Hospitals want wards and theatres disinfected between patients without a nurse moving lamps about. They need a self-driving disinfection robot that goes to a room, treats surfaces with UV-C light, reaches shaded corners with disinfectant mist, and cleans the air while people are present. We are a specialist maker selling through dealers. Hospital staff change filters without tools, and a dealer's technician does the rest with hand tools.

It travels busy corridors, so no lamp may show or be knocked on the way, and staff must see over it. Covers are wiped daily with peroxide. If someone enters during treatment, the lamps go out. A dead robot must still be movable by hand.

Dealers stock 25 W T8 G13 germicidal tubes, 437 mm between cap faces. The charging station exists: 25.6 V nominal, two contacts 93 mm apart, 200 mm above the floor, at the robot's back.

We assemble in-house, with a small machine shop. Suppliers cover casting, moulding, thermoforming, sheet metal, tube bending, extrusion, turning, printing, rubber, wiring and electronics.

| Target | Limit |
|---|---|
| Volume | 300 a year |
| Build cost | €9,000 |
| Height, travelling / working | 1.55 / 2.1 m |
| Length × width | 650 × 600 mm |
| Mass, tank full | 90 kg |
| Lamp power | at least 200 W |
| Top of lamps, working | at least 1.4 m |
| Disinfectant; mist | 1 litre; 350 g/h |
| Cleaned air | 130 m³/h |
| Speed | 0.6 m/s |
| Running | 440 W for 2.5 h |
| Floor | 5 mm strips, 30 mm lift gaps, 1:14 ramps |
| Push at 1.1 m without tipping, any direction | 120 N |
| Safety functions | ISO 13849 PL d |

The designer's answer:

**What the brief comes down to**

The robot must be tall when it works, short when it travels, and narrow but hard to tip. I size for 795 N (81 kg) with a full tank and take the centre of mass as 573 mm high with everything raised, an estimate to be checked by weighing.

**1. Hiding nine tubes**

Eight 25 W tubes give 200 W with nothing to spare. Light must go all round, so I use nine, three for each third of the circle: 225 W. Their 437 mm fits holders 438.5 mm apart.

- A fixed column with lamps and mist head at working height stands 1.9 m tall, over the 1.55 m travel limit. So three tubes and the mist head rise 500 mm on a mast. Lowered, the mast's lamp windows lie inside the torso.
- The other six sit in three torso bays, each 163 mm wide on a 217 mm radius, or 44° of wall. Sliding doors need that much again beside each bay, 265° in all. Two 140 mm filter hatches (75°) and the 252 mm front pod (71°) then no longer fit in 360°.
- So each pair of tubes turns over in a cassette with a flap on its back. It needs no wall beside it.

The mast windows face between the bays, so each covers the other's gaps.

**2. Staying upright on a 540 mm base**

Two sprung drive wheels stand 390 mm apart, with four 100 mm omni wheels as castors. A swivel castor of that size with 35 mm trail sweeps 85 mm round its stem, so inside the skirt's wall, about 240 mm from the centre, the stem could stand only 155 mm out. Omni wheels don't swing, and stand at 189 mm, in notches in the skirt's flange.

Anti-tip rollers 220 mm ahead and behind clear the floor by 4 mm and touch at atan(4/70) = 3.3°. Pushed fore or aft at the handle's height, the robot then holds 795 × (220 − 573 × sin 3.3°)/1,112 = 134 N if its weight is central, and 123 N if the weight lies 15 mm towards the tipping side.

**3. Driving over hospital floors**

- Speed: a 170 mm wheel at 80 rpm gives 0.71 m/s.
- Grip: springs and unit weight put about 185 N on each drive wheel. At a friction of 0.6 the pair pulls 222 N.
- Strip, castors: the leading pair carries about 231 N, a little over half of the 425 N left for the castors, and climbs 5 mm with 231 × 0.484 = 112 N.
- Strip, front roller: it hangs 4 mm up, so it meets the strip first and has 1 mm to climb. With the castors' share centred 13 mm forward, as above, that takes 425 × 163/370 × 0.33 = 62 N.
- Strip, drive wheels: with half the robot on each wheel, 398 N × 0.085 m × 0.338 = 11.4 N m, against a 15 N m peak.
- Ramp: 1:14 needs 57 N, or 2.4 N m a wheel against 7 rated. At its foot the wheel must drop 150/14/2 = 5.4 mm; it has 9. At the top it would have to rise as far and has only 3, so there the robot rocks over on its drive wheels.
- Lift gap: a 100 mm castor sinks 2.3 mm into 30 mm.

Each wheel's stub axle runs in two 6004 bearings in an aluminium block, so the gearbox carries no weight. The block slides on two 12 mm hardened posts.

**4. Raising the mast without trapping a hand**

A Tr16 × 4 screw lifts a welded steel carriage on two 15 mm profile rails. Its lead angle, atan(4/(π × 14)) = 5.2°, holds the mast without a brake while thread friction exceeds tan 5.2° × cos 15° = 0.088. A belt would need one. Greased bronze can come close, so the screw must pass a holding test or get a brake too.

The motor's 0.8 N m, a third of it useful, gives 0.8 × 2π/0.004 × 0.33 ≈ 415 N against about 125 N of mast. The carriage only rests on the nut. It sinks by its own weight, and a switch stops the motor if anything holds the head up. The stroke takes 500/22 = 23 s.

**5. Turning the cassettes**

The pivots are upright, so gravity asks for no torque. A 1.5 N m worm motor mainly overcomes friction, and its self-locking worm resists a light hand: 10 N at the flap's edge is 0.8 N m. A knock above 1.5/0.0775 = 19 N exceeds its rating, so it needs a proven holding torque or a latch. Two dowels set the ends of the half turn, and proximity switches report them. Each pivot runs in a 6002 bearing. The upper one is hollow for the lamp lead.

**6. Mist and air**

The tank's inside is about 607 cm² in plan, so a litre stands 16.5 mm deep. Nine wicks lift it to nine mesh atomisers, estimated at 44 g/h each. Tank, lid and nozzles are HDPE, PVC and PP, because peroxide attacks many metals.

Two extruded ducts each hold a filter drawer, a plasma cell and a 120 mm fan, for an estimated 75 m³/h each. The ducts also join the frame rings, so they need no posts beside them.

**7. Frame and covers at 300 a year**

A 4 mm steel chassis, a deck and two 8 mm aluminium rings carry everything, with the lift post and ducts between the rings. The covers carry only light fittings, such as buttons and bumper strips.

The cost aim decides the covers. Injection tools for panels 870 mm tall would be spread over 300 robots a year, so the large covers are vacuum formed in 3 mm sheet on cheap tools. Only small repeated pieces, such as the nozzle parts at 2,700 a year, earn an injection mould. Motors, drivers and safety devices are bought complete. The covers' plastics have yet to be tested against daily peroxide wipes and stray UV-C.

**8. Power, cables and safety**

The 25.6 V, 50 Ah battery holds 1,280 Wh. With a tenth kept back for moving a dead robot, it runs 1,152/440 = 2.6 h. It lies low on the chassis and slides out at the back. Its door holds the charging contacts, 200 mm up and 2 × 269 × sin 10° = 93 mm apart at the wall, but 95.5 at their faces, so docking must be tried.

Cables run over the deck and up in front of the lift post. Two flexible leads reach the mast through an energy chain, and one M12 plug serves the head.

A two-channel safety controller reads the stop button, bumper strips, lidar and four presence radars, and cuts the lamps through a contactor. Full speed is allowed only forward with the lidar's field clear; otherwise 0.08 m/s. A button releases the brakes even with the robot switched off, from the charge kept back.

The handle reaches 13 mm behind the rear bumper, so in reverse it would touch first. A third bumper strip therefore runs round its back, 616 mm from foot to foot, with its lead through the right foot. It is 9 mm thick, and a stop from 0.08 m/s takes 5.6; its maker must confirm that it yields so far. A firm grip on the handle stops the robot too; the brake button still frees the wheels.

**Making**

- Vacuum formed and routed: large covers, bowl, lid, drip tray.
- Laser-cut and bent: chassis parts, brackets, reflectors, fan plates.
- Welded: chassis, carriage. The post holes are reamed and the carriage face is skimmed afterwards.
- Extruded and sawn: lift post, ducts, neck core.
- Milled or turned: drive blocks, axles, pivots, housings.
- Moulded: nozzle parts, filter drawers, fan collars. The tank is rotationally moulded.

**Assembly and service**

1. Fit pillars, drive units, electronics and lidar to the chassis, then bumper ring, castors and deck.
2. Build the torso frame on the bench with screw, rails, mast, air cleaners and cassettes; close it with the upper ring and bolt it to the deck.
3. Lower the base shell over it; fit control board, camera, panels, pod, handle and shoulder cap.
4. Build the head and test it with water, then plug it in and fix it with three screws.
5. Fit the remaining tubes, filters, battery and door.

Filter drawers pull out against magnets. Battery access takes four screws. The head lifts off whole.

**Check against the brief**

| Target | Verdict |
|---|---|
| 300 a year | The processes suit it; assembly hours are still to be worked out |
| €9,000 | Not costed; formed covers, few moulds and bought drives serve it; to be priced before release |
| Heights | Met: 1.40 and 1.90 m; travelling, all but the shortest standing staff see over it |
| Length × width | Met: 580 × 541 mm, over handle and bumper; the wider base must stay within 600 |
| 90 kg | Not yet shown: 70 kg budget, 81 kg in the load cases, before the changes below; to be weighed with them |
| Lamp power | Met: 225 W |
| Top of lamps | Met: 1.56 m, at the top of the glass |
| 1 litre; 350 g/h | Volume met; mist rate to be tested |
| 130 m³/h | To be tested, with the plasma cells' ozone; estimate 150 |
| 0.6 m/s | Met forward with a clear field: 0.71; reverse is held to 0.08 |
| 440 W for 2.5 h | Met by calculation with a new battery, 2.6 h; an aged one will fall short below 1,100/1,152 = 95% of its capacity, so a larger one must be fitted |
| Floor | Strips and gaps met by calculation; rocking at a ramp's top to be tested |
| 120 N push | Missed: about 123 N forward and sideways, but 104 N over a corner; see the first weak spot |
| PL d | Not shown: each function must be calculated, then tested as a whole system. A radar opens only one lamp contactor; if it welds, the main one must open too |

Weak spots, of which I accept only the last:

- Pushed at 1.5 m on the raised mast, it holds only an estimated 77 to 99 N. More needs a wider base, and so does the push over a corner: the tipping line there must move out by (120 − 104) × 1,112/795 = 22 mm. It runs 28° aslant from drive wheel to castor, so this takes 22/cos 28° = 25 of the 29 mm a side that the 600 mm limit leaves. That only just reaches 120 N with an estimated centre of mass, so it must be confirmed by pushing the finished robot in every direction. Meanwhile the mast comes down as soon as a radar sees somebody, which takes 23 s. Three no-pushing signs on its neck show in full for the first (1,420 − 1,159)/22 = 12 s and are inside the torso after 15 s, so the last 8 s pass without a warning, which the speaker must be programmed to give.
- At the budgeted 70 kg instead of 81, a corner holds only 104 × 70/81 = 90 N, so ballast low on the chassis must make up any shortfall in weight. Its size waits for the weighing, and its place has to be found.
- With the battery flat or taken out, the brakes stay on and the robot can't be pushed, so there the brief's dead robot is missed. The drive motors need brakes with a mechanical release on a sprung hand lever, for which room has to be found.
- The tank has no drain, to keep a leak point away from the electronics. It is emptied through its mouth.

The wider base, the ballast, the larger battery and the hand release aren't in the model that follows. I hold back its release for all four, since each keeps the robot from tipping, running short or blocking a corridor.

design.py (build123d, millimetres) builds the pieces and their assembly, and ends with product, the parts list, where each made piece names the folder of its shop programs. Its other words: bodies: what moves as one, the first standing still; joins: how the copies of a body hold; joints: a tree, each at 0 in the pose drawn; stops: copies that meet at the end of a range; couples: gears, screws, belts and cables; rolls: how it runs on the floor; springs: their two ends; cables: drawn only; order: each copy with the way it comes from, and how far; show: about six seconds of the product at work; along: threaded on before the wire is fixed; yearly: how many are made in a year; spec: the ratings, loads, sizes and flows of such a product; drives: what moves each axis; tools: tool points with their payload; unit: two parts of one bought reducer or screw. Part 1 of 6:

FILE: design.py
"""Hospital disinfection robot: UV-C tubes on a rising mast and in three turning cassettes, a mist head and two plasma air cleaners."""

import functools
import math

from build123d import *


# The front is -y. A bearing is an angle round the upright axis from the front, positive to the right.
PITCH = {3: 0.5, 4: 0.7, 5: 0.8, 6: 1, 8: 1.25}  # ISO metric coarse
CLEAR = {3: 3.4, 4: 4.5, 5: 5.5, 6: 6.6, 8: 9}  # ISO 273 medium
SINK = {3: 6.72, 5: 11.2}  # countersinks for ISO 10642
CLINCH_HOLE = {3: 4.2, 4: 5.4}  # for self-clinching nuts
PILOT = 2.3  # for 2.9 tapping screws
LEAD_IN = 0.5
EDGE_BREAK = 0.3  # on cut edges of sheet that a hand meets
PRESS, JOURNAL_PRESS = 0.02, 0.01  # interference of a bearing in its seat (N7) and on its journal (k5)
BOND, SLIP = 0.1, 0.03  # glue line; play of a spigot, or of a seat for retaining compound
WALL = 3  # of every formed cover
LOW = (Align.CENTER, Align.CENTER, Align.MIN)
HIGH = (Align.CENTER, Align.CENTER, Align.MAX)

# Base covers. A line is the outside of a round cover: (radius, height, corner radius).
BASE_R = 270
SKIRT_Z, RING_Z = 16, 60
BAND_Z, BAND_LAP, BAND_R, BAND_T = (121, 160), 10, 266.7, 2
SLOT_Z = (270, 299)  # the lidar looks out here
FLOOR_HOLE_R = 231
SKIRT_LINE = [(252, 2), (243, RING_Z, 5), (0, RING_Z)]
RING_LINE = [(0, RING_Z), (268.5, RING_Z, 8), (270.3, 135)]
SHELL_LINE = [(270.3, 146), (268, 252, 50), (263, SLOT_Z[0], 5), (0, SLOT_Z[0])]
RING_SCREW_R, RING_SCREWS = 255, [side * a for side in (-1, 1) for a in (10, 65, 115, 155)]
SHELL_HOLE_R, SHELL_SCREWS = 249, (-140, -90, 90, 140)  # the shell lifts off over the frame
FLOOR_SCREWS, FLOOR_CUT = [(-223, -37), (0, -176), (223, -37)], [(48, -154, 12), (92, -128, 12), (147, -96, 12), (147, 0)]  # of the slot's floor
BUMPER_Z, BUMPER_OUT, BUMPER_ARCS = (84, 106), 9, (120, 96)  # front, rear
LIDAR_Y, LIDAR_D = -222, 50
LIDAR_Z, LIDAR_BODY = 202, (76, 50)  # under the slot's floor
SLOT_WALL_LINE = [(-236, -44), (0, -196, 40), (236, -44)]
CONTACT_Z, CONTACT_BEARINGS = 200, (170, 190)  # charging contacts
DOOR_W, DOOR_ARC, DOOR_SCREW_Z = 200, 44, (178, 224)  # battery door and its piece of the band
DOCK_EYE, DOCK_EYE_AT = (12, 16), (163, 224)  # infrared docking receiver: diameter, length; bearing, height

# Torso covers
TORSO_R, SEAM_Z, TOP_Z = 217, 1139, 1159
TORSO_LINE = [(272, 256), (TORSO_R, 358, 120), (TORSO_R, SEAM_Z + 14)]
NOSE_Y, NOSE_LINE = -138, [(134, 280), (78, 357)]  # the swell over the lidar
SEAM_Y, SEAM_GAP = -28, 0.3  # front panel to rear panels
BAYS, DUCTS = (60, -60, 180), (120, -120)
BAY_W, BAY_Z, BAY_CORNER, BAY_X = 163, (416, 1069), 4, 131  # the side bays begin at BAY_X
SERVICE_W, SERVICE_Z, STOP_NOTCH_W = 136, (612, 1020), 48  # opening behind the pod
VENT_W, VENT_SLOT, VENT_PITCH, VENT_SLOTS, VENT_Z = 100, 4, 8, 13, 568
HATCH_W, HATCH_Z = 140, (420, 496)
BROW_ANGLE, BROW_Z = 25, 1146  # the cone that carries the stop button leaves the torso here
DECK_HOLE_R, CAP_SCREW_R, CAP_SCREWS = 91, 185, (-140, -100, -22, 22, 100, 140)
STOP_Z, POWER_Z, BUTTON_HOLE = 1098, 970, 22.3  # IEC 60947-5-1 panel holes
STOP_CUP, TONGUE_BLEND = (50, 11), 24  # the stop button's recess: diameter, depth
RIB, RIB_Z, RIB_OFF, RIB_TAPE = (10, 20, 1.5), (392, 1106), 27, 0.8  # angles bonded behind the bays' edges, so many degrees from each bay's middle
PANEL_SCREWS, WING_SCREW = (BAYS[0] + RIB_OFF, BAYS[2] - RIB_OFF), 78  # bearings of the screws of the rear panels and the front panel's wings, in both rings
LAP, LAP_Z = (16, 22, 2), (316, 403, 1088)  # tongues behind the upright seams
BROW_SCREW = 20  # bearing of the front panel's upper screws
RELEASE_AT = (-147, 1020)  # brake release button, under the handle: bearing, height

# Pod
POD_BACK, POD_W, POD_FOOT, POD_CORNER, POD_DRAFT = -160, 252, 508, 108, 15
POD_FRONT, POD_FRONT_Z, POD_LEAN, POD_CROWN, POD_EDGE = -262, 1045, 4, 330, 16
POD_SEAM_Z, POD_GAP, POD_RIM_Y = 869, 0.8, -182
POD_SCREW, POD_SCREW_Z, FRONT_SCREW_Z = 23, (592, 777), (650, 740)
CAMERA_Z, CAMERA, BEZEL = 712, (24, 25, 90), (34, 100)

# Handle
HANDLE_Z, HANDLE_BAR, HANDLE_BEARING, HANDLE_REACH = 1112, (10, 25), 111, 292
HANDLE_FOOT, HANDLE_SCREW_GAP, HANDLE_EDGE = (58, 14), 30, 2
HANDLE_BUMPER_END, HANDLE_LEAD = 22, (24.5, -8.2, 4)  # from each foot's middle to the safety edge; its lead's hole: across, height, diameter
FOOT_GAP, FOOT_TAB_R, FOOT_SCREWS = 1.5, 186, [(-18, -197), (18, -197)]  # the feet pass through the panels and lie on the upper ring

# Cassettes. In their own frame the pivot is the z axis, the tubes face -y and z = 0 is the underside.
PIVOT_R, FLAP_W, FLAP_GAP = 180, 155, 2
CASSETTE_Z, CASSETTE_H = BAY_Z[0] + FLAP_GAP, BAY_Z[1] - BAY_Z[0] - 2 * FLAP_GAP
END_T, END_NOSE, END_W = 6, 62, 150
TUBE_D, TUBE_L, TUBE_CAP, PIN_GAP, PIN_D, PIN_L = 25.5, 437, 16, 12.7, 2.4, 7  # T8 with G13 caps, IEC 60061
TUBE_Y, TUBE_GAP, TUBE_Z = -28, 60, 752 - CASSETTE_Z
HOLDER, HOLDER_H, HOLDER_FOOT, HOLDER_FOOT_T, HOLDER_SCREW = (28, 11), 20, 12, 4, 17
HOLDER_GAP = 438.5  # 438 at the least with the screws' float; IEC 60081 allows a tube 437.4
SPINE_T, SPINE_Y, SPINE_W, SPINE_WING = 2, TUBE_Y + HOLDER_H, 104, (22, 12)
TAB_W, TAB_Y, PIVOT_SCREWS = 70, 24, [(-20, 13), (20, 13)]
WEDGE_T, WEDGE_W, WEDGE_OUT, WEDGE_LIP, WEDGE_SCREW = 1, 80, 54, 14, 16

# Neck
NECK_R, NECK_T, NECK_Z = 86, 2, (1105, 1646)
WINDOWS, WINDOW_W, WINDOW_Z = (0, 120, 240), 68, (1124, 1598)
NECK_PLATE_T, HEAD_Z = 8, 1611
NECK_SCREWS = [window + side for window in WINDOWS for side in (-40, 40)]
NECK_TUBE_R, NECK_TUBE_Z = 58, 1358
NECK_SIGN = (40, 60, 0.2, 1420)  # no-pushing signs: arc, height, thickness, lower edge

# Head, with heights from the neck's upper plate
HEAD_R, GLOW_Z, GLOW_T = 198, (171, 197), 4
LINER_R, LINER_Z = HEAD_R - GLOW_T - BOND, (GLOW_Z[0] - 7, GLOW_Z[0] + 10)
BOWL_LINE = [(0, 0), (82.4, 0, 6), (84, 54, 44), (195, 138, 44), (HEAD_R + 0.3, GLOW_Z[0] + 2), (HEAD_R + 0.9, GLOW_Z[0] + 14)]
LID_TOP, LID_SLOPE, LID_FLAT = 254, 23, 84
LID_LINE = [(HEAD_R + 1.3, GLOW_Z[1] - 14), (HEAD_R - 1.3, LID_TOP - (HEAD_R - 1.3 - LID_FLAT) * math.tan(math.radians(LID_SLOPE)), 16), (LID_FLAT, LID_TOP, 70), (0, LID_TOP)]
NOZZLES, NOZZLE_R, NOZZLE_D, NOZZLE_H, NOZZLE_HOLE = range(20, 360, 40), 143, 62, 13, 40
CROWN_R, CROWN_H = 71, 34
CROWN_NICK = 6  # in the front of its top edge
CROWN_LINE = [(CROWN_R + 0.5, -14), (CROWN_R - 1, CROWN_H, 5), (0, CROWN_H)]
LID_SCREW_R, FILLER_R = 52, 22

# Chassis and what stands on it
CHASSIS_R, CHASSIS_Z, CHASSIS_T = 262, 133, 4
FLOOR_Z = CHASSIS_Z + CHASSIS_T
WHEEL_D, WHEEL_W, TRACK, WHEEL_SLOT = 170, 32, 390, (40, 160)
PILLAR_D, MAIN_PILLARS, SIDE_PILLARS = 16, [(side * x, y) for side in (-1, 1) for x, y in ((70, -124), (102, 171))], [(-230, 0), (230, 0)]
PILLAR_THREAD, SLEEVE_SPIGOT, FRAME_WASHER = 20, (9, 2.5), (6.4, 17, 3)  # DIN 7349
CHASSIS_WAYS, CHASSIS_WAY = [(-188, -104), (188, -104), (-136, 206)], 18
BATTERY, BATTERY_Y, BATTERY_PLAY, BATTERY_GRIP = (180, 310, 120), 59.5, 2, (76, 26, 8)  # play on each side; the case's pull handle
TRAY_T, TRAY_L, TRAY_Y, TRAY_RIM = 1.5, 250, 32.5, 25
BATTERY_SOCKET, BATTERY_SOCKET_AT = (44, 16, 34), (-62, 94)  # 50 A poles and the protection board's bus
BATTERY_STOP, BATTERY_STOP_T = (70, 96, 24), 3  # width, height, foot
PAD, PAD_H = 10, 3  # rubber stops
FOAM_D, FOAM_H = 22, 4.5  # foam pads, squeezed to PAD_H
STRAP_Y, STRAP_W, STRAP_H, STRAP_FOOT, BRACKET_T = 105, 24, TRAY_T + BATTERY[2] + PAD_H, 20, 2
EAR, EAR_T = 10, 2  # end flanges of bought units; their boxes are (width, height, length)
COMPUTER, GUARD, STRIP_AT = (50, 80, 170), (45, 80, 160), (123, -10)  # computer and safety controller, on each side of the battery
SOCKETS = {COMPUTER: 10, GUARD: 13}
DRIVER, DRIVER_R, DRIVER_BEARING, DRIVER_SOCKETS = (56, 32, 90), 212, 40, 4
FUSE_BLOCK, FUSE_AT, FUSE_PITCH, DIODE, DIODE_AT = (62, 34, 74), (-166, 120), 10, (26, 20, 40), (-150, 170)
CONTACTOR, CONTACTORS = (40, 56, 42), [(188, 120), (146, 160)]
LAMP_SENSOR, LAMP_SENSOR_AT = (20, 22, 22), (142, 105)
LIDAR_BRACKET, LIDAR_SCREW = (108, 46, 18), 56
CONTACT_D, CONTACT_H, CONTACT_SHANK, CONTACT_THREAD, CONTACT_WASHER = 26, 6, (10, 13), 9, (10.5, 20, 2)  # the shank is M10 x 1; ISO 7089
THIN_NUT, LUG, LUG_BARREL, LUG_WASHER = (10, 16, 5), (5.3, 10, 1), (5, 8, 15), (5.3, 10, 0.5)  # ISO 4035, DIN 46234, DIN 137
DECK_R, DECK_T, DECK_WAYS, DECK_WAY = 243, 3, [(side * STRIP_AT[0], STRIP_AT[1]) for side in (-1, 1)], 30
DECK_TOP, DECK_WINDOW, DECK_TAIL = SLOT_Z[1] + DECK_T, (80, -76, 156), (114, 20, 184)  # half width, from, to
CHASSIS_WINDOW, CHASSIS_WINDOW_Y = (130, 200), 20
SPEAKER_AT, SPEAKER, SPEAKER_SCREW = (-112, -168), (52, 32), 42
AIR_SENSOR, AIR_SENSOR_AT, AIR_SENSOR_HOLE = (40, 22, 44), (112, -168), 24

# Drive unit: z runs out along the axle from the gearbox's face, y is up
GEAR_FACE_X, BLOCK_L, BLOCK_W, BLOCK_H, BLOCK_EAR = 137, 37, 120, 72, (172, -8, 14)  # ears: width, from, to
POST_D, POST_GAP, POST_THREAD, POST_WASHER, POST_SPIGOT, POST_LEAD_IN = 12, 92, 17, (6.4, 28, 2), (9, 3.5), 1
SPIGOT_WASHER = (6.4, 12, 1.6)  # ISO 7089
DROOP, BUMP, BUMP_PAD_D = 9, 3, 30  # the wheel follows the floor into a 5 degree ramp; upward it soon meets rubber, so that the body can't roll far
BUMP_PAD_H = CHASSIS_Z - (WHEEL_D + BLOCK_H) // 2 - BUMP
POST_FOOT_Z = (WHEEL_D - BLOCK_H) / 2 - DROOP - PAD_H
BUSH = (12, 21, 57)  # long linear ball bush: bore, outside, length
SPRING_D, SPRING_WIRE, SPRING_COILS, SPRING_FREE = 22, 2.5, 8, 59.5  # 6.7 N/mm and 74 N each; with the unit's weight 185 N a wheel
SPRING_GAP, SPRING_FLOOR, SEAT_T, SEAT_PEG = 142, -2, 1.5, 8
WHEEL_BEARING, WHEEL_SEAL, GEAR_PILOT = (20, 42, 12), (25, 35, 7), 5  # 6004
GEAR_FLANGE, GEAR_SCREWS, GEAR_SHAFT, GEAR_KEY = (70, 8), 56, (12, 28), (4, 7.8)  # DIN 6885 keyway: width, reach
AXLE_FLANGE, AXLE_PCD, WHEEL_WEB = (56, 41, 49), 42, 8
AXLE_CLIP = (19, 1.2)  # DIN 471: groove, thickness

# Torso frame
RING_R, RING_T, LOWER_RING_Z, UPPER_RING_Z, LOWER_RING_HOLE = TORSO_R - WALL - BOND, 8, 372, HANDLE_Z - 4, 72
POST_Z, UPPER_TOP = LOWER_RING_Z + RING_T, UPPER_RING_Z + RING_T
POST_L = UPPER_RING_Z - POST_Z
LIFT_POST_W, LIFT_POST_Y, TROUGH_W, LIFT_WALL, LEDGE_T, PORT_R = 120, (-158, -130), 52, 4, 8, 5.5
LIFT_PORTS = [(x * (LIFT_POST_W / 2 - PORT_R), y) for x in (-1, 1) for y in (LIFT_POST_Y[0] + PORT_R, LIFT_POST_Y[1] - PORT_R)]
DUCT_W, DUCT_Y, DUCT_T, DUCT_MOUTH, DUCT_LIP = 130, (-170, -96), 2.5, 94, 5
DUCT_PORTS = [(x * (DUCT_MOUTH / 2 + PORT_R + 0.5), y) for x in (-1, 1) for y in (DUCT_Y[1] - PORT_R, -146)]
RING_WAYS, RING_WAY, FAN_WAY = [(-38, -184), (38, -184)], 32, (56, -186)
REAR_WAY_R, REAR_WAY, RADAR, RADAR_R, RADAR_BEARINGS = 156, 14, (20, 32, 40), 198, (135, 45)
RAIL_SEAT = 1  # depth of the milled grooves that the rails lie in
PLASMA, PLASMA_SCREW, PLASMA_LEAD, LEAD_HOLE = (92, 70, 130), 100, (28, -148), 6
FAN_PLATE_TOP, COLLAR_T, COLLAR_BORE, COLLAR_DRAFT, COLLAR_GAP = 646, 2, 115.5, 1, 1
SHELF_T, SHELF_DEEP, SHELF_SCREW_Z, DRAWER_T, FILTER = 1.5, 71, 398, 2.4, (86, 58, 68.5)
FILTER_LEDGE, FILTER_CORNER, FILTER_EDGE = 4, 3, 1.5
DRAWER_FILLET, DRAWER_ROUND = DRAWER_T / 2, 1.5 * DRAWER_T  # inside and outside corners
DUCT_SEAL_T, DUCT_SEAL_GAP, DUCT_SEAL_OVER = 5, 3.5, 2  # the foam is squeezed to the gap, and is so much wider than the duct
DRAWER_Z = HATCH_Z[0] + 1
DRAWER_H, DRAWER_DRAFT, MAGNET, MAGNET_Y = HATCH_Z[1] - HATCH_Z[0] - 5, 0.6, (10, 3), DUCT_Y[0] + 3
AIR_FAN, MIST_FAN, FAN_T = (120, 105), (60, 50), 25  # side, hole pitch
FAN_FACE_R = SHELF_T + FAN_T - DUCT_Y[0]
FRONT_BRACKET_Z, FRONT_BRACKET_W, FRONT_TAB, FRONT_TAB_R = (575, 795), 124, (-14, 13), 213.5
FRONT_BRACKET_SCREWS = [(x, z) for x in (-40, 40) for z in (595, 775)]
CAMERA_SCREW, CAMERA_STANDOFF, CAMERA_GLASS = 45, 45, (17, 78, 5)
CONTROL_BOARD, CONTROL_HOLES, CONTROL_Z, BOARD_T, BOARD_STANDOFF = (110, 160), (80, 148), 905, 1.6, 10
PLUG_X, PLUG_TOP, PLUG_PITCH = 45, 60, 10  # the control board's plugs stand in two columns, listed from the bottom up
PLUGS = (["supply", "bus", "head", "lift motor", "left worm", "rear worm", "left fan", "left plasma", "floor light", "left shut", "left open", "rear open", "power"],
         ["lamp current", "right worm", "right fan", "right plasma", "lift down", "lift up", "right open", "right shut", "rear shut", "guard"])
WIPER = (NECK_R + 0.6, 106, 3)

# Lift
STROKE, SCREW_Y, SCREW_D, SCREW_LEAD = 500, -128, 16, 4  # ISO 2904 Tr16 x 4
SCREW_BEARING, SCREW_HOUSING, SCREW_PCD, SCREW_SPIGOT, COVER_T = (10, 26, 8), (52, 20), 40, (25, 5), 3  # 7000 and 6000, on journals under the thread's root of 11.5
SCREW_FOOT_Z = LOWER_RING_Z - SCREW_HOUSING[1] + 2 * SCREW_BEARING[2]
SCREW_FLOAT, SCREW_TAIL, SCREW_END = 4, (26, 42), 8  # the top bearing slides so far each way in its housing
SCREW_TOP_Z = UPPER_TOP + SCREW_HOUSING[1] - SCREW_BEARING[2] - SCREW_FLOAT
NUT, NUT_FLANGE, NUT_PCD, NUT_BLOCK, NUT_Z = (22, 34), (42, 6), 32, (44, 30), 979
GUIDE_T, GUIDE_PLAY, NUT_SWITCH, SENSING_GAP = 12, 0.3, (8, 30), 1  # the switch is M8 x 1
NUT_SWITCH_Z = NUT_Z - GUIDE_T - NUT_FLANGE[1] / 2
COUPLING, COUPLING_Z = (25, 30), 308
TERMINAL, TERMINAL_Z = (36, 20, 40), 1046
CHAIN_END, CHAIN_R, CHAIN_Z, CHAIN_WAY = (16, 15, 26), 28, (558, 919), (18, -101)  # energy chain 15 x 26; heights of its fixed and its moving end
CHAIN_LEAD = 5.5  # its two highly flexible leads: 2 x 0.75 and 5 x 0.34 mm2
CHAIN_POST, CHAIN_POST_T, CROSSBAR = (50, 24), 3, (-22, 2)  # width and foot; the lower ring's bar that it stands on
RAIL_SPAN, BLOCK_Z = 80, (919, 1069)
CARRIAGE_T, MAST_SHELF_T, CARRIAGE_W, CARRIAGE_Y, CHEEK_Y = 4, 6, 136, LIFT_POST_Y[1] + 28, (-72, -34)
SKIM = 0.3  # milled off the carriage's face after welding
WEB_Y = CARRIAGE_Y + CARRIAGE_T - SKIM
CHAIN_POST_Y = WEB_Y + CHAIN_END[1] + 2 * CHAIN_R
CARRIAGE_Z = (POST_Z + PAD_H + STROKE, NECK_Z[0] - MAST_SHELF_T)
NUT_BLOCK_SCREWS = [(x, NUT_Z + NUT_BLOCK[1] / 2 + z) for x, z in ((-16, -8), (-16, 8), (16, -8), (16, 8))]
SCREW_CLIP, SHIM = (9.6, 1), (10, 16, 1)
SWITCH, SWITCH_SCREW, SWITCH_SINK, LIFT_SWITCH_AT = (12, 28, 12), 5, 4, (84, -84)  # block proximity switches

# Cassette pivots
PIVOT_BEARING, PIVOT_SPIGOT, PIVOT_SHANK, PIVOT_NECK, PIVOT_FLANGE, PIVOT_BORE, PIVOT_FLOAT = (15, 32, 9), 15, 14.9, 19, (60, 6), 7.5, 1  # 6002
HOUSING_SPIGOT, HOUSING_FLANGE, HOUSING_BODY, HOUSING_LIP, HOUSING_PCD = (36, 5), (58, 5), 40, (27, 3), 48
HOUSING_H = HOUSING_LIP[1] + PIVOT_BEARING[2]
WORM_Z, WORM_BRACKET, SET_SCREW_Z = 350, (48, 54, 18), 359
ARM_T, ARM_HUB, ARM_L, ARM_W, ARM_Z = 8, 26, 46, 10, UPPER_TOP + HOUSING_H + 1.5
ARM_FLAT = (PIVOT_SHANK / 2 - 0.7, 8)  # under the stop arm's set screw: distance from the axis, length
DOWEL, DOWEL_HOLE, DOWEL_X, SWITCH_X = (6, 30), 5.97, 36, 42
TWIN_BALLAST, SINGLE_BALLAST, LEAD_WAY, LEAD_WAY_Y = (40, 22, 210), (28, 22, 150), 9, 2.5

# Inside the neck and head
CORE_AF, CORE_T, CORE_PORT_R, AIR_HOLE = 58, 4, 26.5, 36
TROUGH_T, TROUGH_BACK, TROUGH_MOUTH, TROUGH_WAY = 1, 34, (32.5, 76), 6
NECK_BOLT_R, NECK_BOLT, NECK_WAY_R, NECK_WAY_BEARING, NECK_WAY = 62, 42, 64, 70, 16
HEAD_PLATE_R, HEAD_PLATE_T, HEAD_BOLT_R, HEAD_BOLT = 76, 8, 69, 18  # the head's three screws go up from the lamp troughs, so many degrees beside the tubes
HEAD_SOCKET, HEAD_PLUG, HEAD_PLUG_THREAD = (12, 15, 10), (14.5, 40), 6  # IEC 61076-2-101 M12 x 1: thread, across flats, height; the plug's diameter and length
HEAD_FLOOR = WALL + HEAD_PLATE_T
HEAD_STANDOFF, TRAY_R, TRAY_RIM_Z = 142, 174, 192
TRAY_Z = HEAD_FLOOR + HEAD_STANDOFF
TRAY_LINE = [(0, TRAY_Z), (TRAY_R - 2, TRAY_Z, 8), (TRAY_R + 0.8, TRAY_RIM_Z + 14)]
TANK_R, TANK_Z, TANK_NECK_Z, TANK_MOUTH, TANK_FLAT = 142, (TRAY_Z + WALL + PAD_H, TRAY_Z + WALL + 40), 272, 40, 113
MOUTH_DEEP, MOUTH_LEAD, MOUTH_ANGLE, MOUTH_EDGE, MOUTH_SEAL = 15, 2, 20, 0.3, 6  # the bore, its ISO 3601-2 lead-in and edge radius, and how deep the O-ring sits
TANK_DOME = 8  # moulded on the neck, and cut off
TANK_EAVES = TANK_Z[1] - (TANK_R - 0.5 - TANK_FLAT) * math.tan(math.radians(LID_SLOPE))  # its shoulder lies square to the wicks, over a litre's level
TANK_SEAM = (TANK_Z[0] + TANK_EAVES) / 2
TANK_LINE = [(0, TANK_Z[0]), (TANK_R - 0.5, TANK_Z[0], 7), (TANK_R, TANK_SEAM), (TANK_R - 0.5, TANK_EAVES, 7), (TANK_FLAT, TANK_Z[1], 7), (FILLER_R + 2, TANK_Z[1], 4), (FILLER_R, TANK_NECK_Z + TANK_DOME, 7), (0, TANK_NECK_Z + TANK_DOME)]
CLAMP_T, CLAMP_R, CLAMP_ARM, TANK_PAD_R = 2, (40, 72), (150, 18), 100
TANK_HOLE, PROBE_AT, PROBE = 14, (56, 40), (10.4, 35)  # level probe: radius, bearing; diameter, reach
HEAD_BOARD_R, HEAD_HOLE_R, HEAD_STANDOFF_L = 56, 50, 25
ATOMISER, ATOMISER_Z, ATOMISER_LEAD, ATOMISER_SOCKET, NOZZLE_T = (24, 4), 4, 15.6, (4, 10), 2
ATOMISER_TAIL, ATOMISER_PLUG_H, ATOMISER_PIN = 2, 3, (2.1, 5)  # the lead is moulded to the seal, and ends in a plug beside the seat
WICK_D, WICK_L, WICK_COLLAR, WICK_COLLAR_Z = 8, 74, (10.6, 2), -1
WICK_TUBE, WICK_FLANGE, WICK_SEAT_Z, WICK_TUBE_END = (13.6, 10.8), (15.4, 1), -18, -62  # diameters over and under the spring's seat
WICK_SPRING_D, WICK_WIRE, WICK_COILS, WICK_SPRING_FREE = 10, 0.6, 10, 21  # 0.5 N on the mesh
SNAP_R, SNAP_Z, SNAP_BARB, SNAP_ARC, SEAL_SQUEEZE = 23, 2.8, 0.6, 24, 0.7
GATE_FLAT, SHUT_OFF = 0.6, 3  # depth of the flat that a gate's vestige stands on; lean of steel that shuts on steel
HEAD_PLUG_R, HEAD_PLUGS = 49, {"supply": (0, 30), "fan": (-26, -15), "light": (26, -15), "level": (19, -27)}
SEAL_RING, PLUG_VENT, CLAMP_STUD = (35, 3), 3, (4, 10)

# Castors and anti-tip rollers. The castors are omni wheels: with no trail and no swing, large ones can stand out at the skirt.
CASTORS, CASTOR_D, CASTOR_W, CASTOR_ROLLER, CASTOR_ROLLERS = (230, 300), 100, 40, (19, 22), 8  # track and wheelbase; width between the cheeks; rollers in a row
CASTOR_NOTCH, CASTOR_NOTCHES = 50, (234, 358)  # in the flanges of skirt and bumper ring
TIP_Y, TIP_D, TIP_W, TIP_CLEAR = 220, 40, 22, 4
CASTOR_CHEEK, TIP_CHEEK, CHEEK_TAB = (48, 12, 4), (96, 8, 3), 16  # length under the chassis, radius round the axle, thickness
AXLE_BOLT, AXLE_HOLE, AXLE_SLEEVE, AXLE_NUT = 8, 8.4, 12, (13, 6.8, 9.2)  # ISO 7040 M8

# Worm gear motor 46 x 32
WORM_BOX_L = 46  # gearbox length
WORM_BOX_W = 32  # gearbox width
WORM_BOX_H = 25  # gearbox height
WORM_END = 14.5  # from the shaft to the gearbox's far end
WORM_MOTOR = 24.4  # motor diameter
WORM_MOTOR_L = 31  # motor length
WORM_SHAFT = 6  # output shaft's diameter
WORM_OUT = 14  # shaft beyond the mounting face
WORM_FLAT = 5.5  # shaft across its flat
WORM_FLAT_L = 11  # length of the flat
WORM_BOSS = 10  # diameter of the bush round the shaft
WORM_BOSS_H = 0.8  # height of that bush
WORM_HX = 33  # fixing holes, along the gearbox
WORM_HY = 18  # fixing holes, across
WORM_SCREW = 3  # fixing thread, metric coarse
WORM_DEEP = 5  # depth of the thread

# Planetary gear motor, 42 mm
LIFT_MOTOR_D = 42  # gearbox diameter
LIFT_MOTOR_MOTOR = 41.8  # motor diameter
LIFT_MOTOR_GEAR = 41.5  # gearbox length, longer with each stage
LIFT_MOTOR_CAN = 67  # motor length behind it
LIFT_MOTOR_SHAFT = 8  # shaft diameter
LIFT_MOTOR_FLAT = 7  # shaft thickness at the flat
LIFT_MOTOR_CUT = 16  # length of the flat
LIFT_MOTOR_E = 22  # shaft length from the front face
LIFT_MOTOR_BOSS = 25  # centring boss diameter
LIFT_MOTOR_BH = 2.5  # centring boss height
LIFT_MOTOR_PCD = 32  # bolt circle
LIFT_MOTOR_N = 4  # tapped holes
LIFT_MOTOR_MS = 4  # thread of the holes
LIFT_MOTOR_DEEP = 8  # depth of the holes

# Profile rail 15 with standard blocks
RAIL_L = 720  # rail length; cut to order
RAIL_WR = 15  # rail width
RAIL_HR = 15  # rail height
RAIL_WAIST = 11  # rail width between the ball tracks
RAIL_PITCH = 60  # rail holes' pitch
RAIL_END = 6  # least distance from a rail hole to the rail's end
RAIL_HOLE = 4.5  # rail's screw hole
RAIL_HEAD = 7.5  # counterbore diameter
RAIL_SINK = 5.3  # counterbore depth
RAIL_H = 28  # height from the rail's underside to the carriage's top
RAIL_GAP = 4.3  # carriage's height above the rail's underside
RAIL_W = 34  # carriage width
RAIL_BODY = 34  # carriage width below the flange; W where it has none
RAIL_FLANGE = 7  # flange thickness
RAIL_LC = 61.4  # carriage length over its end caps
RAIL_LB = 39.4  # length of its steel block
RAIL_BX = 26  # carriage holes' pitch along the rail
RAIL_BY = 26  # carriage holes' pitch across
RAIL_TH = 4  # carriage holes' thread
RAIL_DEEP = 5  # carriage holes' thread depth

# Emergency stop button, low head
STOP_BUTTON_D = 22  # threaded body in the hole
STOP_BUTTON_COLLAR = 29.5  # collar diameter
STOP_BUTTON_COLLAR_H = 7  # collar height
STOP_BUTTON_HEAD = 40  # mushroom head diameter
STOP_BUTTON_HEAD_H = 13  # head height
STOP_BUTTON_RISE = 25  # head's top above the panel
STOP_BUTTON_TRAVEL = 5  # travel to the latch
STOP_BUTTON_PANEL = 3.4  # panel thickness that it is drawn for
STOP_BUTTON_MAX_PANEL = 5  # thickest panel
STOP_BUTTON_NUT = 29  # fixing ring diameter
STOP_BUTTON_NUT_H = 6  # fixing ring height
STOP_BUTTON_DEEP = 47  # depth behind the panel's front
STOP_BUTTON_BLOCK_W = 10  # width of one contact block
STOP_BUTTON_BLOCK_L = 38  # length of the contact blocks
STOP_BUTTON_BLOCKS = 2  # contact blocks side by side
STOP_BUTTON_SCREW = 5.5  # head of a terminal screw, turned from behind

# Power button, 22 mm
POWER_BUTTON_BARREL = 22  # barrel thread, major diameter
POWER_BUTTON_HEAD = 25  # head diameter
POWER_BUTTON_HEAD_H = 2.2  # head height
POWER_BUTTON_BUTTON = 17  # button diameter
POWER_BUTTON_RAISE = 0.3  # how far the button stands above the head
POWER_BUTTON_TRAVEL = 3  # button travel
POWER_BUTTON_THREAD_L = 16  # threaded length behind the panel's front
POWER_BUTTON_DEPTH = 30  # depth behind the panel's front, without the tabs
POWER_BUTTON_TABS = [[-5.5, 0], [0, 0], [5.5, 0], [0, -5.5], [0, 5.5]]  # tabs' places, x and y
POWER_BUTTON_TAB_L = 7  # tab length
POWER_BUTTON_NUT = 25  # nut across flats
POWER_BUTTON_PANEL = 3.3  # panel thickness for which the nut is drawn
POWER_BUTTON_RING = 19.4  # diameter of the light ring


def sin(degrees):
    return math.sin(math.radians(degrees))


def cos(degrees):
    return math.cos(math.radians(degrees))


def tan(degrees):
    return math.tan(math.radians(degrees))


def polar(radius, bearing):
    return radius * sin(bearing), -radius * cos(bearing)


def grid(dx, dy):
    return [(x * dx / 2, y * dy / 2) for x in (-1, 1) for y in (-1, 1)]


def radial(bearing, radius, z, across=0):
    """A place on an upright round wall: its z points outward and its y upward."""
    return Rot(0, 0, bearing) * Pos(across, -radius, z) * Rot(90, 0, 0)


def under(x, y, z):
    """A place whose z points down."""
    return Pos(x, y, z) * Rot(180, 0, 0)


def radius_at(line, z):
    """The radius of a cover on the straight part of its line."""
    a, b = next((a, b) for a, b in zip(line, line[1:]) if a[1] < z <= b[1])
    return a[0] + (b[0] - a[0]) * (z - a[1]) / (b[1] - a[1])


def beside(line, gap):
    """The line that runs gap to the left of an open line; its corner radii follow."""
    ways = [Vector(b[0] - a[0], b[1] - a[1]).normalized() for a, b in zip(line, line[1:])]
    out = []
    for point, a, b in zip(line, ways[:1] + ways, ways + ways[-1:]):
        shift = Vector(-a.Y - b.Y, a.X + b.X) * (gap / (1 + a.dot(b)))
        corner = [point[2] - math.copysign(1, a.cross(b).Z) * gap] if len(point) > 2 else []
        out.append((point[0] + shift.X, point[1] + shift.Y, *corner))
    return out


def figure(points):
    """A sketch through (x, y) or (x, y, corner radius)."""
    if sum(a[0] * b[1] - b[0] * a[1] for a, b in zip(points, points[1:] + points[:1])) < 0:
        points = points[::-1]
    with BuildSketch() as sketch:
        Polygon(*[p[:2] for p in points], align=None)
        for p in points:
            if len(p) > 2:
                fillet(sketch.vertices().sort_by_distance((*p[:2], 0))[0], p[2])
    return sketch.sketch


def wall(line, thickness):
    """The section of a wall that lies to the left of a line."""
    return figure(line + beside(line, thickness)[::-1])


def mirrored(half):
    """A whole outline from its right half."""
    return half + [(-p[0], *p[1:]) for p in half[::-1]]


def broken(points, *corners, size=LEAD_IN):
    """An outline with the numbered corners chamfered."""
    out = []
    for k, p in enumerate(points):
        sides = (points[k - 1], points[(k + 1) % len(points)])
        out += [tuple(Vector(p) + (Vector(q[:2]) - Vector(p)).normalized() * size)[:2] for q in sides] if k in corners else [p]
    return out


@functools.cache
def drill_body(d, depth, thread):
    core = (d - PITCH[d]) / 2 if thread else d / 2
    deep = depth + 3 * PITCH[d] if thread else depth
    steps = [(d / 2, -depth), (core, -depth)] if thread else []
    with BuildPart() as body:
        revolve(Plane.XZ * figure([(0, 2), (d / 2, 2), *steps, (core, -deep), (0, -deep - core / tan(59))]), Axis.Z)
    return body.part


def tapped(places, d, depth):
    """Blind metric threads down each place's z, with the drill's run-out below."""
    add([place * drill_body(d, depth, True) for place in places], mode=Mode.SUBTRACT)


def drilled(places, d, depth):
    """Holes down each place's z that end in the drill's point."""
    add([place * drill_body(d, depth, False) for place in places], mode=Mode.SUBTRACT)


def countersunk(places, size, depth):
    with BuildPart(mode=Mode.PRIVATE) as cutter:
        rim, hole = SINK[size] / 2, CLEAR[size] / 2
        revolve(Plane.XZ * figure([(0, 2), (rim + 2, 2), (hole, hole - rim), (hole, -depth), (0, -depth)]), Axis.Z)
    add([place * cutter.part for place in places], mode=Mode.SUBTRACT)


def circles(points, d):
    """Round holes in the open sketch."""
    with Locations(*points):
        Circle(d / 2, mode=Mode.SUBTRACT)


def window(bearing, width, heights, corner):
    """Cuts an opening straight out through a round cover."""
    with BuildSketch(Plane(radial(bearing, TORSO_R / 2, sum(heights) / 2)), mode=Mode.PRIVATE) as opening:
        RectangleRounded(width, heights[1] - heights[0], corner)
    extrude(opening.sketch, amount=BASE_R, mode=Mode.SUBTRACT)


def keep(low, high):
    """Trims the open part to these heights."""
    split(bisect_by=Plane.XY.offset(low), keep=Keep.TOP)
    split(bisect_by=Plane.XY.offset(high), keep=Keep.BOTTOM)


def ears(box):
    """Where the two screws of a unit with end flanges lie, along its length."""
    return [k * (box[2] + EAR) / 2 for k in (-1, 1)]


def swung(bearing, x, y):
    """A point of a bay's or duct's own frame, in the robot's."""
    return x * cos(bearing) - y * sin(bearing), x * sin(bearing) + y * cos(bearing)


def lathe(points):
    """Turns a half section of (radius, z) about z, in the open part."""
    revolve(Plane.XZ * figure(points), Axis.Z)


def lips(trough):
    """The four long cut edges of an upright trough."""
    upright = trough.edges().filter_by(Axis.Z).sort_by(Axis.X)
    return upright[:2] + upright[-2:]


def hat(width, height, foot, thickness):
    """The section of a hat bracket; width and height are outside sizes, and its feet stand on y = 0."""
    t = thickness
    return wall(mirrored([(width / 2 + foot, t), (width / 2, t, t), (width / 2, height, 2 * t)]), t)


# ---------------------------------------------------------------- base covers

def floor_opening():
    with BuildSketch() as opening:
        Circle(FLOOR_HOLE_R)
        with GridLocations(*CASTOR_NOTCHES, 2, 2):
            Circle(CASTOR_NOTCH / 2)
    return opening.sketch


def make_skirt():
    with BuildPart() as skirt:
        revolve(Plane.XZ * wall(SKIRT_LINE, WALL), Axis.Z)
        split(bisect_by=Plane.XY.offset(SKIRT_Z))
        extrude(floor_opening(), amount=2 * RING_Z, mode=Mode.SUBTRACT)
    return skirt.part


def make_bumper_ring():
    with BuildPart() as ring:
        revolve(Plane.XZ * wall(RING_LINE, WALL), Axis.Z)
        split(bisect_by=Plane.XY.offset(BAND_Z[0]), keep=Keep.BOTTOM)
        extrude(floor_opening(), amount=2 * RING_Z, mode=Mode.SUBTRACT)
        drilled([under(*polar(RING_SCREW_R, a), RING_Z) for a in RING_SCREWS], CLEAR[4], WALL + 1)
        drilled([radial(a, BASE_R, sum(BUMPER_Z) / 2) for a in (0, 180)], 5, WALL + 3)  # bumper leads
    return ring.part


def rolled_ring(radius, thickness, height, seam):
    """A strip rolled to a ring, with its seam at the back."""
    with BuildPart() as ring:
        with BuildSketch(Plane(radial(90 + 180 * seam / (2 * math.pi * radius), 0, 0))):
            with Locations((radius - thickness, 0)):
                Rectangle(thickness, height, align=Align.MIN)
        revolve(axis=Axis.Z, revolution_arc=360 - 360 * seam / (2 * math.pi * radius))
    return ring.part


def band_sector(arc, low, spare=0):
    """The band's middle at the back, from this height up."""
    high = BAND_Z[1] - BAND_Z[0] + 2 * BAND_LAP
    section = figure([(BAND_R - BAND_T - spare, low), (BAND_R + spare, low), (BAND_R + spare, high), (BAND_R - BAND_T - spare, high)])
    with BuildPart() as sector:
        revolve(Plane(radial(90 - arc / 2, 0, 0)) * section, Axis.Z, arc)
    return sector.part


def make_black_band():
    with BuildPart() as band:
        add(rolled_ring(BAND_R, BAND_T, BAND_Z[1] - BAND_Z[0] + 2 * BAND_LAP, SEAM_GAP))
        add(band_sector(DOOR_ARC + 0.2, BAND_LAP, 1), mode=Mode.SUBTRACT)
    return band.part


def make_door_band():
    return band_sector(DOOR_ARC, BAND_LAP + LEAD_IN)


def on_shell(bearing, z):
    lean = math.degrees(math.atan2(SHELL_LINE[0][0] - SHELL_LINE[1][0], SHELL_LINE[1][1] - SHELL_LINE[0][1]))
    return radial(bearing, radius_at(SHELL_LINE, z), z) * Rot(-lean, 0, 0)


def contact_places():
    return [on_shell(a, CONTACT_Z) for a in CONTACT_BEARINGS]


def door_screws():
    return [radial(180, radius_at(SHELL_LINE, z) + BOND / 2, z) for z in DOOR_SCREW_Z]


def shell_screws():
    return [polar(RING_SCREW_R, a) for a in SHELL_SCREWS]


def shell_ring():
    with BuildPart() as shell:
        revolve(Plane.XZ * wall(SHELL_LINE, WALL), Axis.Z)
        split(bisect_by=Plane.XY.offset(BAND_Z[1]))
        Cylinder(SHELL_HOLE_R, 2 * SLOT_Z[0], align=LOW, mode=Mode.SUBTRACT)
    return shell.part


def make_base_shell():
    with BuildPart() as shell:
        add(shell_ring())
        Box(DOOR_W + 2 * LEAD_IN, 2 * BASE_R, 2 * SLOT_Z[0], align=(Align.CENTER, Align.MIN, Align.MIN), mode=Mode.SUBTRACT)
        drilled([Pos(*p, SLOT_Z[0]) for p in shell_screws()], CLEAR[4], WALL + 1)
    return shell.part


def make_battery_door():
    with BuildPart() as door:
        add(shell_ring())
        Box(DOOR_W, 2 * BASE_R, 2 * SLOT_Z[0], align=(Align.CENTER, Align.MIN, Align.MIN), mode=Mode.INTERSECT)
        drilled(door_screws(), CLEAR[4], WALL + 1)
        drilled(contact_places(), CONTACT_SHANK[0] + 0.2, WALL + 1)
        drilled([on_shell(*DOCK_EYE_AT)], DOCK_EYE[0] + 0.2, WALL + 1)
    return door.part


def make_slot_floor():
    with BuildPart() as floor:
        with BuildSketch():
            Circle(SHELL_HOLE_R - 1)
            split(bisect_by=Plane.XZ.offset(-SEAM_Y))
            add(figure(mirrored(FLOOR_CUT)), mode=Mode.SUBTRACT)
            with Locations((0, LIDAR_Y - LIDAR_D / 2)):
                SlotCenterToCenter(LIDAR_D, LIDAR_D + 3, rotation=90, mode=Mode.SUBTRACT)
            circles(FLOOR_SCREWS, CLEAR[4])
        extrude(amount=WALL)
    return floor.part


def make_slot_wall():
    with BuildPart() as back:
        extrude(wall(SLOT_WALL_LINE, WALL), amount=SLOT_Z[1] - SLOT_Z[0] - LEAD_IN)
    return back.part


def bumper(arc):
    low, high = BUMPER_Z
    inner, out = [(radius_at(RING_LINE, z), z) for z in BUMPER_Z], BASE_R + BUMPER_OUT
    with BuildPart() as strip:
        revolve(Plane(radial(-90 - arc / 2, 0, 0)) * figure([inner[0], (out, low, 4), (out, high, 4), inner[1]]), Axis.Z, arc)
    return strip.part


def make_front_bumper():
    return bumper(BUMPER_ARCS[0])


def make_rear_bumper():
    return bumper(BUMPER_ARCS[1])


# ---------------------------------------------------------------- torso covers

def pod_screw_places(heights, radius):
    return [radial(side * POD_SCREW, radius, z) for z in heights for side in (-1, 1)]


def brow_screw_places(radius):
    return [radial(side * BROW_SCREW, radius, HANDLE_Z) for side in (-1, 1)]


def spun(line, inset, y=0):
    """The solid inside a round cover's line, less a skin of inset; its axis stands at y."""
    inner = beside(line, inset)
    closed = [(0, inner[0][1])] * (inner[0][0] > 1e-6) + inner + [(0, inner[-1][1])] * (inner[-1][0] > 1e-6)
    with BuildPart() as solid:
        revolve(Plane.XZ.offset(-y) * figure(closed), Axis((0, y, 0), (0, 0, 1)))
    return solid.part


def make_front_panel():
    with BuildPart() as panel:
        for inset, mode in ((0, Mode.ADD), (WALL, Mode.SUBTRACT)):
            add(spun(TORSO_LINE, inset), mode=mode)
            add(spun(NOSE_LINE, inset, NOSE_Y), mode=mode)
        keep(SLOT_Z[1], SEAM_Z)
        split(bisect_by=Plane.XZ.offset(-SEAM_Y))
        with BuildSketch(Plane.XZ):  # the bays run out at the seams
            with Locations(*[(side * (BAY_X + BAY_W / 2), sum(BAY_Z) / 2) for side in (-1, 1)]):
                RectangleRounded(BAY_W, BAY_Z[1] - BAY_Z[0], BAY_CORNER)
        extrude(amount=BASE_R, mode=Mode.SUBTRACT)
        window(0, SERVICE_W, SERVICE_Z, 12)
        window(0, STOP_NOTCH_W, (SERVICE_Z[1] + 25, TOP_Z), 6)
        drilled(pod_screw_places(POD_SCREW_Z, TORSO_R), CLEAR[4], WALL + 1)
        countersunk(front_screw_places(), 3, WALL + 1)
    return panel.part


def handle_screw_places(side, radius):
    return [radial(side * HANDLE_BEARING, radius, HANDLE_Z, k * HANDLE_SCREW_GAP / 2) for k in (-1, 1)]


def foot_window():
    """Width and heights of the opening round a handle's foot."""
    return HANDLE_FOOT[0] + 2 * FOOT_GAP, [HANDLE_Z + k * (HANDLE_BAR[1] / 2 + FOOT_GAP) for k in (-1, 1)]


def release_place():
    return radial(RELEASE_AT[0], TORSO_R, RELEASE_AT[1])


def ring_screw_places(bearings):
    return [radial(a, r, z) for a in bearings for r, z in ((TORSO_R + 0.3, LOWER_RING_Z + RING_T / 2), (TORSO_R, HANDLE_Z))]


def rear_screw_places(side):
    return ring_screw_places([side * a for a in PANEL_SCREWS])


def front_screw_places():
    return pod_screw_places(FRONT_SCREW_Z, TORSO_R) + brow_screw_places(TORSO_R) + ring_screw_places([-WING_SCREW, WING_SCREW])


def make_panel_rib():
    wide, deep, t = RIB
    with BuildPart() as rib:
        extrude(figure([(0, 0), (wide, 0), (wide, t), (t, t), (t, deep), (0, deep)]), amount=RIB_Z[1] - RIB_Z[0])
    return rib.part


def make_rib_tape():
    """It shears as the panel grows along the rib."""
    with BuildPart() as tape:
        Box(RIB[0], RIB_TAPE, RIB_Z[1] - RIB_Z[0], align=(Align.MIN, Align.MAX, Align.MIN))
    return tape.part


def rib_places():
    """Two each on the front, the right rear and the left rear panel; the standing leg is the one further from the bay."""
    edges = [(BAYS[1], 1), (BAYS[0], -1), (BAYS[0], 1), (BAYS[2], -1), (BAYS[2], 1), (BAYS[1], -1)]
    return [Rot(0, 0, bay + side * RIB_OFF) * Pos(0, WALL + BOND + RIB_TAPE - TORSO_R, sum(RIB_Z) / 2) * Rot(0, 90 + 90 * side, 0) * Pos(-RIB[0] / 2, 0, (RIB_Z[0] - RIB_Z[1]) / 2) for bay, side in edges]


def make_seam_lap():
    with BuildPart() as lap:
        with BuildSketch():
            RectangleRounded(*LAP[:2], 2)
        extrude(amount=LAP[2])
    return lap.part


def lap_places():
    """Behind the left, the right and the rear seam; the lowest lies in the flare."""
    (r0, z0), (r1, z1, _), _ = TORSO_LINE
    flare = math.degrees(math.atan2(r0 - r1, z1 - z0))
    rows = [(radius_at(TORSO_LINE, z), z, flare if z < z1 else 0) for z in LAP_Z]
    return [radial(side * math.degrees(math.acos(-SEAM_Y / r)) if side else 180, r, z) * Rot(-lean, 0, 0) * under(0, 0, -WALL - 2 * BOND) for side in (-1, 1, 0) for r, z, lean in rows]


@functools.cache
def make_right_rear_panel():
    with BuildPart() as panel:
        revolve(Plane.XZ.rotated((0, 0, 180)) * wall(TORSO_LINE, WALL), Axis.Z)
        keep(SLOT_Z[0] + LEAD_IN, SEAM_Z)
        split(bisect_by=Plane.XZ.offset(-SEAM_Y - SEAM_GAP), keep=Keep.BOTTOM)
        split(bisect_by=Plane.YZ.offset(SEAM_GAP / 2))
        window(BAYS[2], BAY_W, BAY_Z, BAY_CORNER)
        window(DUCTS[0], HATCH_W, HATCH_Z, BAY_CORNER)
        with BuildSketch(Plane(radial(DUCTS[0], 120, VENT_Z))):
            with GridLocations(0, VENT_PITCH, 1, VENT_SLOTS):
                SlotOverall(VENT_W, VENT_SLOT)
        extrude(amount=BASE_R, mode=Mode.SUBTRACT)
        window(HANDLE_BEARING, *foot_window(), BAY_CORNER)
        countersunk(rear_screw_places(1), 3, WALL + 1)
    return panel.part


def make_left_rear_panel():
    with BuildPart() as panel:
        add(mirror(make_right_rear_panel(), Plane.YZ, mode=Mode.PRIVATE))
        drilled([release_place()], BUTTON_HOLE, WALL + 2)
    return panel.part


def pod_face(z):
    """A place on the middle line of the pod's face."""
    return Pos(0, POD_FRONT + (POD_FRONT_Z - z) * tan(POD_LEAN), z) * Rot(90 + POD_LEAN, 0, 0)


@functools.cache
def pod_body(inset):
    """The pod as a solid, less a skin of inset: a drafted U under a crowned, leaning face."""
    side = inset / cos(POD_DRAFT)
    half, foot, top = POD_W / 2 - side, POD_FOOT + side, TOP_Z + 90
    with BuildPart() as pod:
        extrude(Plane.XZ.offset(-POD_BACK) * figure(mirrored([(half, foot, POD_CORNER - side), (half, top)])), amount=130, taper=POD_DRAFT)
        with Locations(pod_face(POD_SEAM_Z) * Pos(0, 0, -POD_CROWN) * Rot(90, 0, 0) * Rot(0, 0, -90)):
            Cylinder(POD_CROWN - inset, 2 * TOP_Z, mode=Mode.INTERSECT)
        split(bisect_by=Plane.XY.offset(TOP_Z), keep=Keep.BOTTOM)
        crown = pod.faces().sort_by(SortBy.AREA).filter_by(GeomType.CYLINDER)[-1]
        fillet(crown.edges().filter_by(lambda e: e.center().Z < TOP_Z - 1), POD_EDGE - inset)
    return pod.part

def brow_line():
    """The shoulder cap's line: the cone of the brow, then the flat deck."""
    low = POD_FRONT_Z - 30
    return [(TORSO_R + (BROW_Z - low) * tan(BROW_ANGLE), low), (TORSO_R - (TOP_Z - BROW_Z) * tan(BROW_ANGLE), TOP_Z, 12), (0, TOP_Z)]


def pod_skin(low, high):
    with BuildPart() as skin:
        add(pod_body(0))
        add(pod_body(WALL), mode=Mode.SUBTRACT)
        with Locations(Rot(0, 0, 90)):
            Cylinder(TORSO_R + BOND, 2 * TOP_Z, align=LOW, mode=Mode.SUBTRACT)
        split(bisect_by=Plane.XZ.offset(-POD_RIM_Y))
        keep(low, high)
    return skin.part


def make_upper_pod():
    (r0, z0), (r1, z1, _), _ = beside(brow_line(), WALL + LEAD_IN)
    with BuildPart() as pod:
        add(pod_skin(POD_SEAM_Z + POD_GAP / 2, SEAM_Z))
        revolve(Plane.XZ * figure([(r0, z0), (r1, z1), (r0 + 20, z1), (r0 + 20, z0)]), Axis.Z, mode=Mode.SUBTRACT)  # under the brow
        drilled([pod_face(POWER_Z)], BUTTON_HOLE, WALL + 2)
    return pod.part


@functools.cache
def pod_screw_seats():
    """Where the lower pod's four screws meet its outside."""
    rays = [(place, Axis(place.position, Plane(place).z_dir)) for place in pod_screw_places(POD_SCREW_Z, 0)]
    return [place * Pos(0, 0, max((p - ray.position).length for p, _ in pod_body(0).find_intersection_points(ray)) - 0.4) for place, ray in rays]


def make_lower_pod():
    with BuildPart() as pod:
        add(pod_skin(POD_FOOT, POD_SEAM_Z - POD_GAP / 2))
        with BuildSketch(Plane(radial(0, 200, CAMERA_Z))):
            SlotOverall(BEZEL[1], BEZEL[0], rotation=90)
        extrude(amount=80, mode=Mode.SUBTRACT)
        countersunk(pod_screw_seats(), 3, WALL + 2)
    return pod.part


def cup_place():
    return radial(0, TORSO_R + (BROW_Z - STOP_Z) * tan(BROW_ANGLE), STOP_Z) * Rot(-BROW_ANGLE, 0, 0)


def stop_place():
    return cup_place() * Pos(0, 0, -STOP_CUP[1])


def make_stop_cup():
    """The recess would lock the shoulder cap on its tool, so it is cemented in"""
    r, deep, hole = STOP_CUP[0] / 2 - BOND, STOP_CUP[1], BUTTON_HOLE / 2
    with BuildPart() as cup:
        lathe([(hole, -deep), (r - WALL, -deep, 4), (r - 1.6, 0, 1), (r, 0), (r, -deep), (r - 2, -deep - STOP_BUTTON_PANEL), (hole, -deep - STOP_BUTTON_PANEL)])
    return cup.part


def shoulder_plan():
    """The torso's circle, with the tongue that roofs the pod."""
    front = POD_FRONT - LEAD_IN
    with BuildSketch() as plan:
        add(figure(mirrored([(POD_W / 2 + LEAD_IN - 120 * tan(POD_DRAFT), POD_BACK - 120), (POD_W / 2 + LEAD_IN, POD_BACK)])))
        with Locations((0, front + POD_CROWN)):
            Circle(POD_CROWN, mode=Mode.INTERSECT)
        fillet(plan.vertices().filter_by(lambda v: v.Y < POD_BACK - 1), POD_EDGE)
        Circle(TORSO_R)
        fillet(plan.vertices().filter_by(lambda v: abs(v.Y - POD_BACK + 20) < 10), TONGUE_BLEND)
    return plan.sketch


def make_shoulder_cap():
    with BuildPart() as cap:
        revolve(Plane.XZ * wall(brow_line(), WALL), Axis.Z)
        extrude(shoulder_plan(), amount=2 * TOP_Z, mode=Mode.INTERSECT)
        Cylinder(DECK_HOLE_R, 2 * TOP_Z, align=LOW, mode=Mode.SUBTRACT)
        drilled([Pos(*polar(CAP_SCREW_R, a), TOP_Z) for a in CAP_SCREWS], CLEAR[4], WALL + 1)
        drilled([cup_place()], STOP_CUP[0], WALL + 2)
    return cap.part


def handle_line():
    """Centre and radius of the handle's hoop, and the length of its straight ends."""
    flat, turn = TORSO_R + HANDLE_FOOT[1] + HANDLE_BAR[0] / 2, 180 - HANDLE_BEARING
    centre = round((HANDLE_REACH - HANDLE_BAR[0] / 2 - flat) / (1 - cos(turn)))
    return centre, flat - centre * cos(turn), centre * sin(turn) + HANDLE_FOOT[0] / 2


def make_handle():
    centre, radius, _ = handle_line()
    outer, turn = radius + HANDLE_BAR[0] / 2, 180 - HANDLE_BEARING
    end = tuple((radial(HANDLE_BEARING, TORSO_R + HANDLE_FOOT[1] + HANDLE_BAR[0], 0, -HANDLE_FOOT[0] / 2)).position)[:2]
    with BuildPart() as handle:
        extrude(wall([end, (0, centre + outer / cos(turn), outer), (-end[0], end[1])], HANDLE_BAR[0]), amount=HANDLE_BAR[1] / 2, both=True)
        fillet(handle.edges().filter_by(lambda e: e.length > HANDLE_BAR[1] + 1), HANDLE_EDGE)
        drilled([Pos(0, 0, -HANDLE_Z) * p for side in (-1, 1) for p in handle_screw_places(side, TORSO_R + HANDLE_FOOT[1] + HANDLE_BAR[0])], CLEAR[6], HANDLE_BAR[0] + 1)
        drilled([radial(HANDLE_BEARING, TORSO_R + HANDLE_FOOT[1] + HANDLE_BAR[0], HANDLE_LEAD[1], HANDLE_LEAD[0])], HANDLE_LEAD[2], HANDLE_BAR[0] + 1)
    return handle.part


def make_handle_bumper():
    """Lies on the back of the hoop from foot to foot, and leaves the handle's screws free."""
    centre, radius, _ = handle_line()
    high, turn = BUMPER_Z[1] - BUMPER_Z[0], 180 - HANDLE_BEARING
    outer = radius + HANDLE_BAR[0] / 2 + BUMPER_OUT
    end = tuple((radial(HANDLE_BEARING, TORSO_R + HANDLE_FOOT[1] + HANDLE_BAR[0] + BUMPER_OUT, 0, HANDLE_BUMPER_END)).position)[:2]
    with BuildPart() as strip:
        extrude(wall([end, (0, centre + outer / cos(turn), outer), (-end[0], end[1])], BUMPER_OUT), amount=high / 2, both=True)
        fillet(strip.edges().filter_by(lambda e: e.length > high + 1 and math.hypot((e @ 0.5).X, (e @ 0.5).Y - centre) > outer - 1), 4)
    return strip.part


def make_handle_foot():
    """Bears on the upper ring's rim, and its tab on the ring's top; no load goes through the panel."""
    (length, height), half, step = HANDLE_FOOT, HANDLE_BAR[1] / 2, UPPER_TOP - HANDLE_Z
    face = TORSO_R + height
    with BuildPart() as foot:
        extrude(Plane.YZ * figure([(-face, -half), (-RING_R, -half), (-RING_R, step), (-FOOT_TAB_R, step), (-FOOT_TAB_R, half), (-face, half)]), amount=length / 2, both=True)
        drilled([Pos(*p, half) for p in FOOT_SCREWS], CLEAR[5], half)
        drilled([radial(0, face, 0, k * HANDLE_SCREW_GAP / 2) for k in (-1, 1)], 6, face - RING_R + 1)
        drilled([radial(0, face, HANDLE_LEAD[1], HANDLE_LEAD[0])], HANDLE_LEAD[2], face - RING_R + 1)  # used in the right foot
    return foot.part


# ---------------------------------------------------------------- cassette

def make_flap():
    arc = 2 * math.degrees(math.asin(FLAP_W / 2 / TORSO_R))
    with BuildPart() as flap:
        section = figure([(TORSO_R - WALL, 0), (TORSO_R, 0), (TORSO_R, CASSETTE_H), (TORSO_R - WALL, CASSETTE_H)])
        revolve(Plane(Pos(0, -PIVOT_R) * radial(90 - arc / 2, 0, 0)) * section, Axis((0, -PIVOT_R, 0), (0, 0, 1)), arc)
    return flap.part


def make_end_plate():
    back = TORSO_R - WALL - BOND
    corner = math.sqrt(back**2 - (END_W / 2) ** 2) - PIVOT_R
    with BuildPart() as plate:
        with BuildSketch() as plan:
            with BuildLine():
                ThreePointArc((END_W / 2, corner), (0, back - PIVOT_R), (-END_W / 2, corner))
                Line((-END_W / 2, corner), (-END_W / 2, -20))
                ThreePointArc((-END_W / 2, -20), (0, -END_NOSE), (END_W / 2, -20))
                Line((END_W / 2, -20), (END_W / 2, corner))
            make_face()
            fillet(plan.vertices().group_by(Axis.Y)[0], 20)
            circles([(0, 0)], PIVOT_SPIGOT + 0.2)
            circles(PIVOT_SCREWS, CLEAR[4])
        extrude(amount=END_T)
    return plate.part


def holder_places(centre):
    """A tube's two holders: their z runs along the tube, from their faces outward."""
    return [Pos(0, 0, centre + HOLDER_GAP / 2), Pos(0, 0, centre - HOLDER_GAP / 2) * Rot(0, 180, 0)]


def wedge_heights():
    return CASSETTE_H - END_T - (TUBE_Z + HOLDER_GAP / 2 + HOLDER[1] + HOLDER_FOOT) - 1, TUBE_Z - HOLDER_GAP / 2 - HOLDER[1] - HOLDER_FOOT - END_T - 1
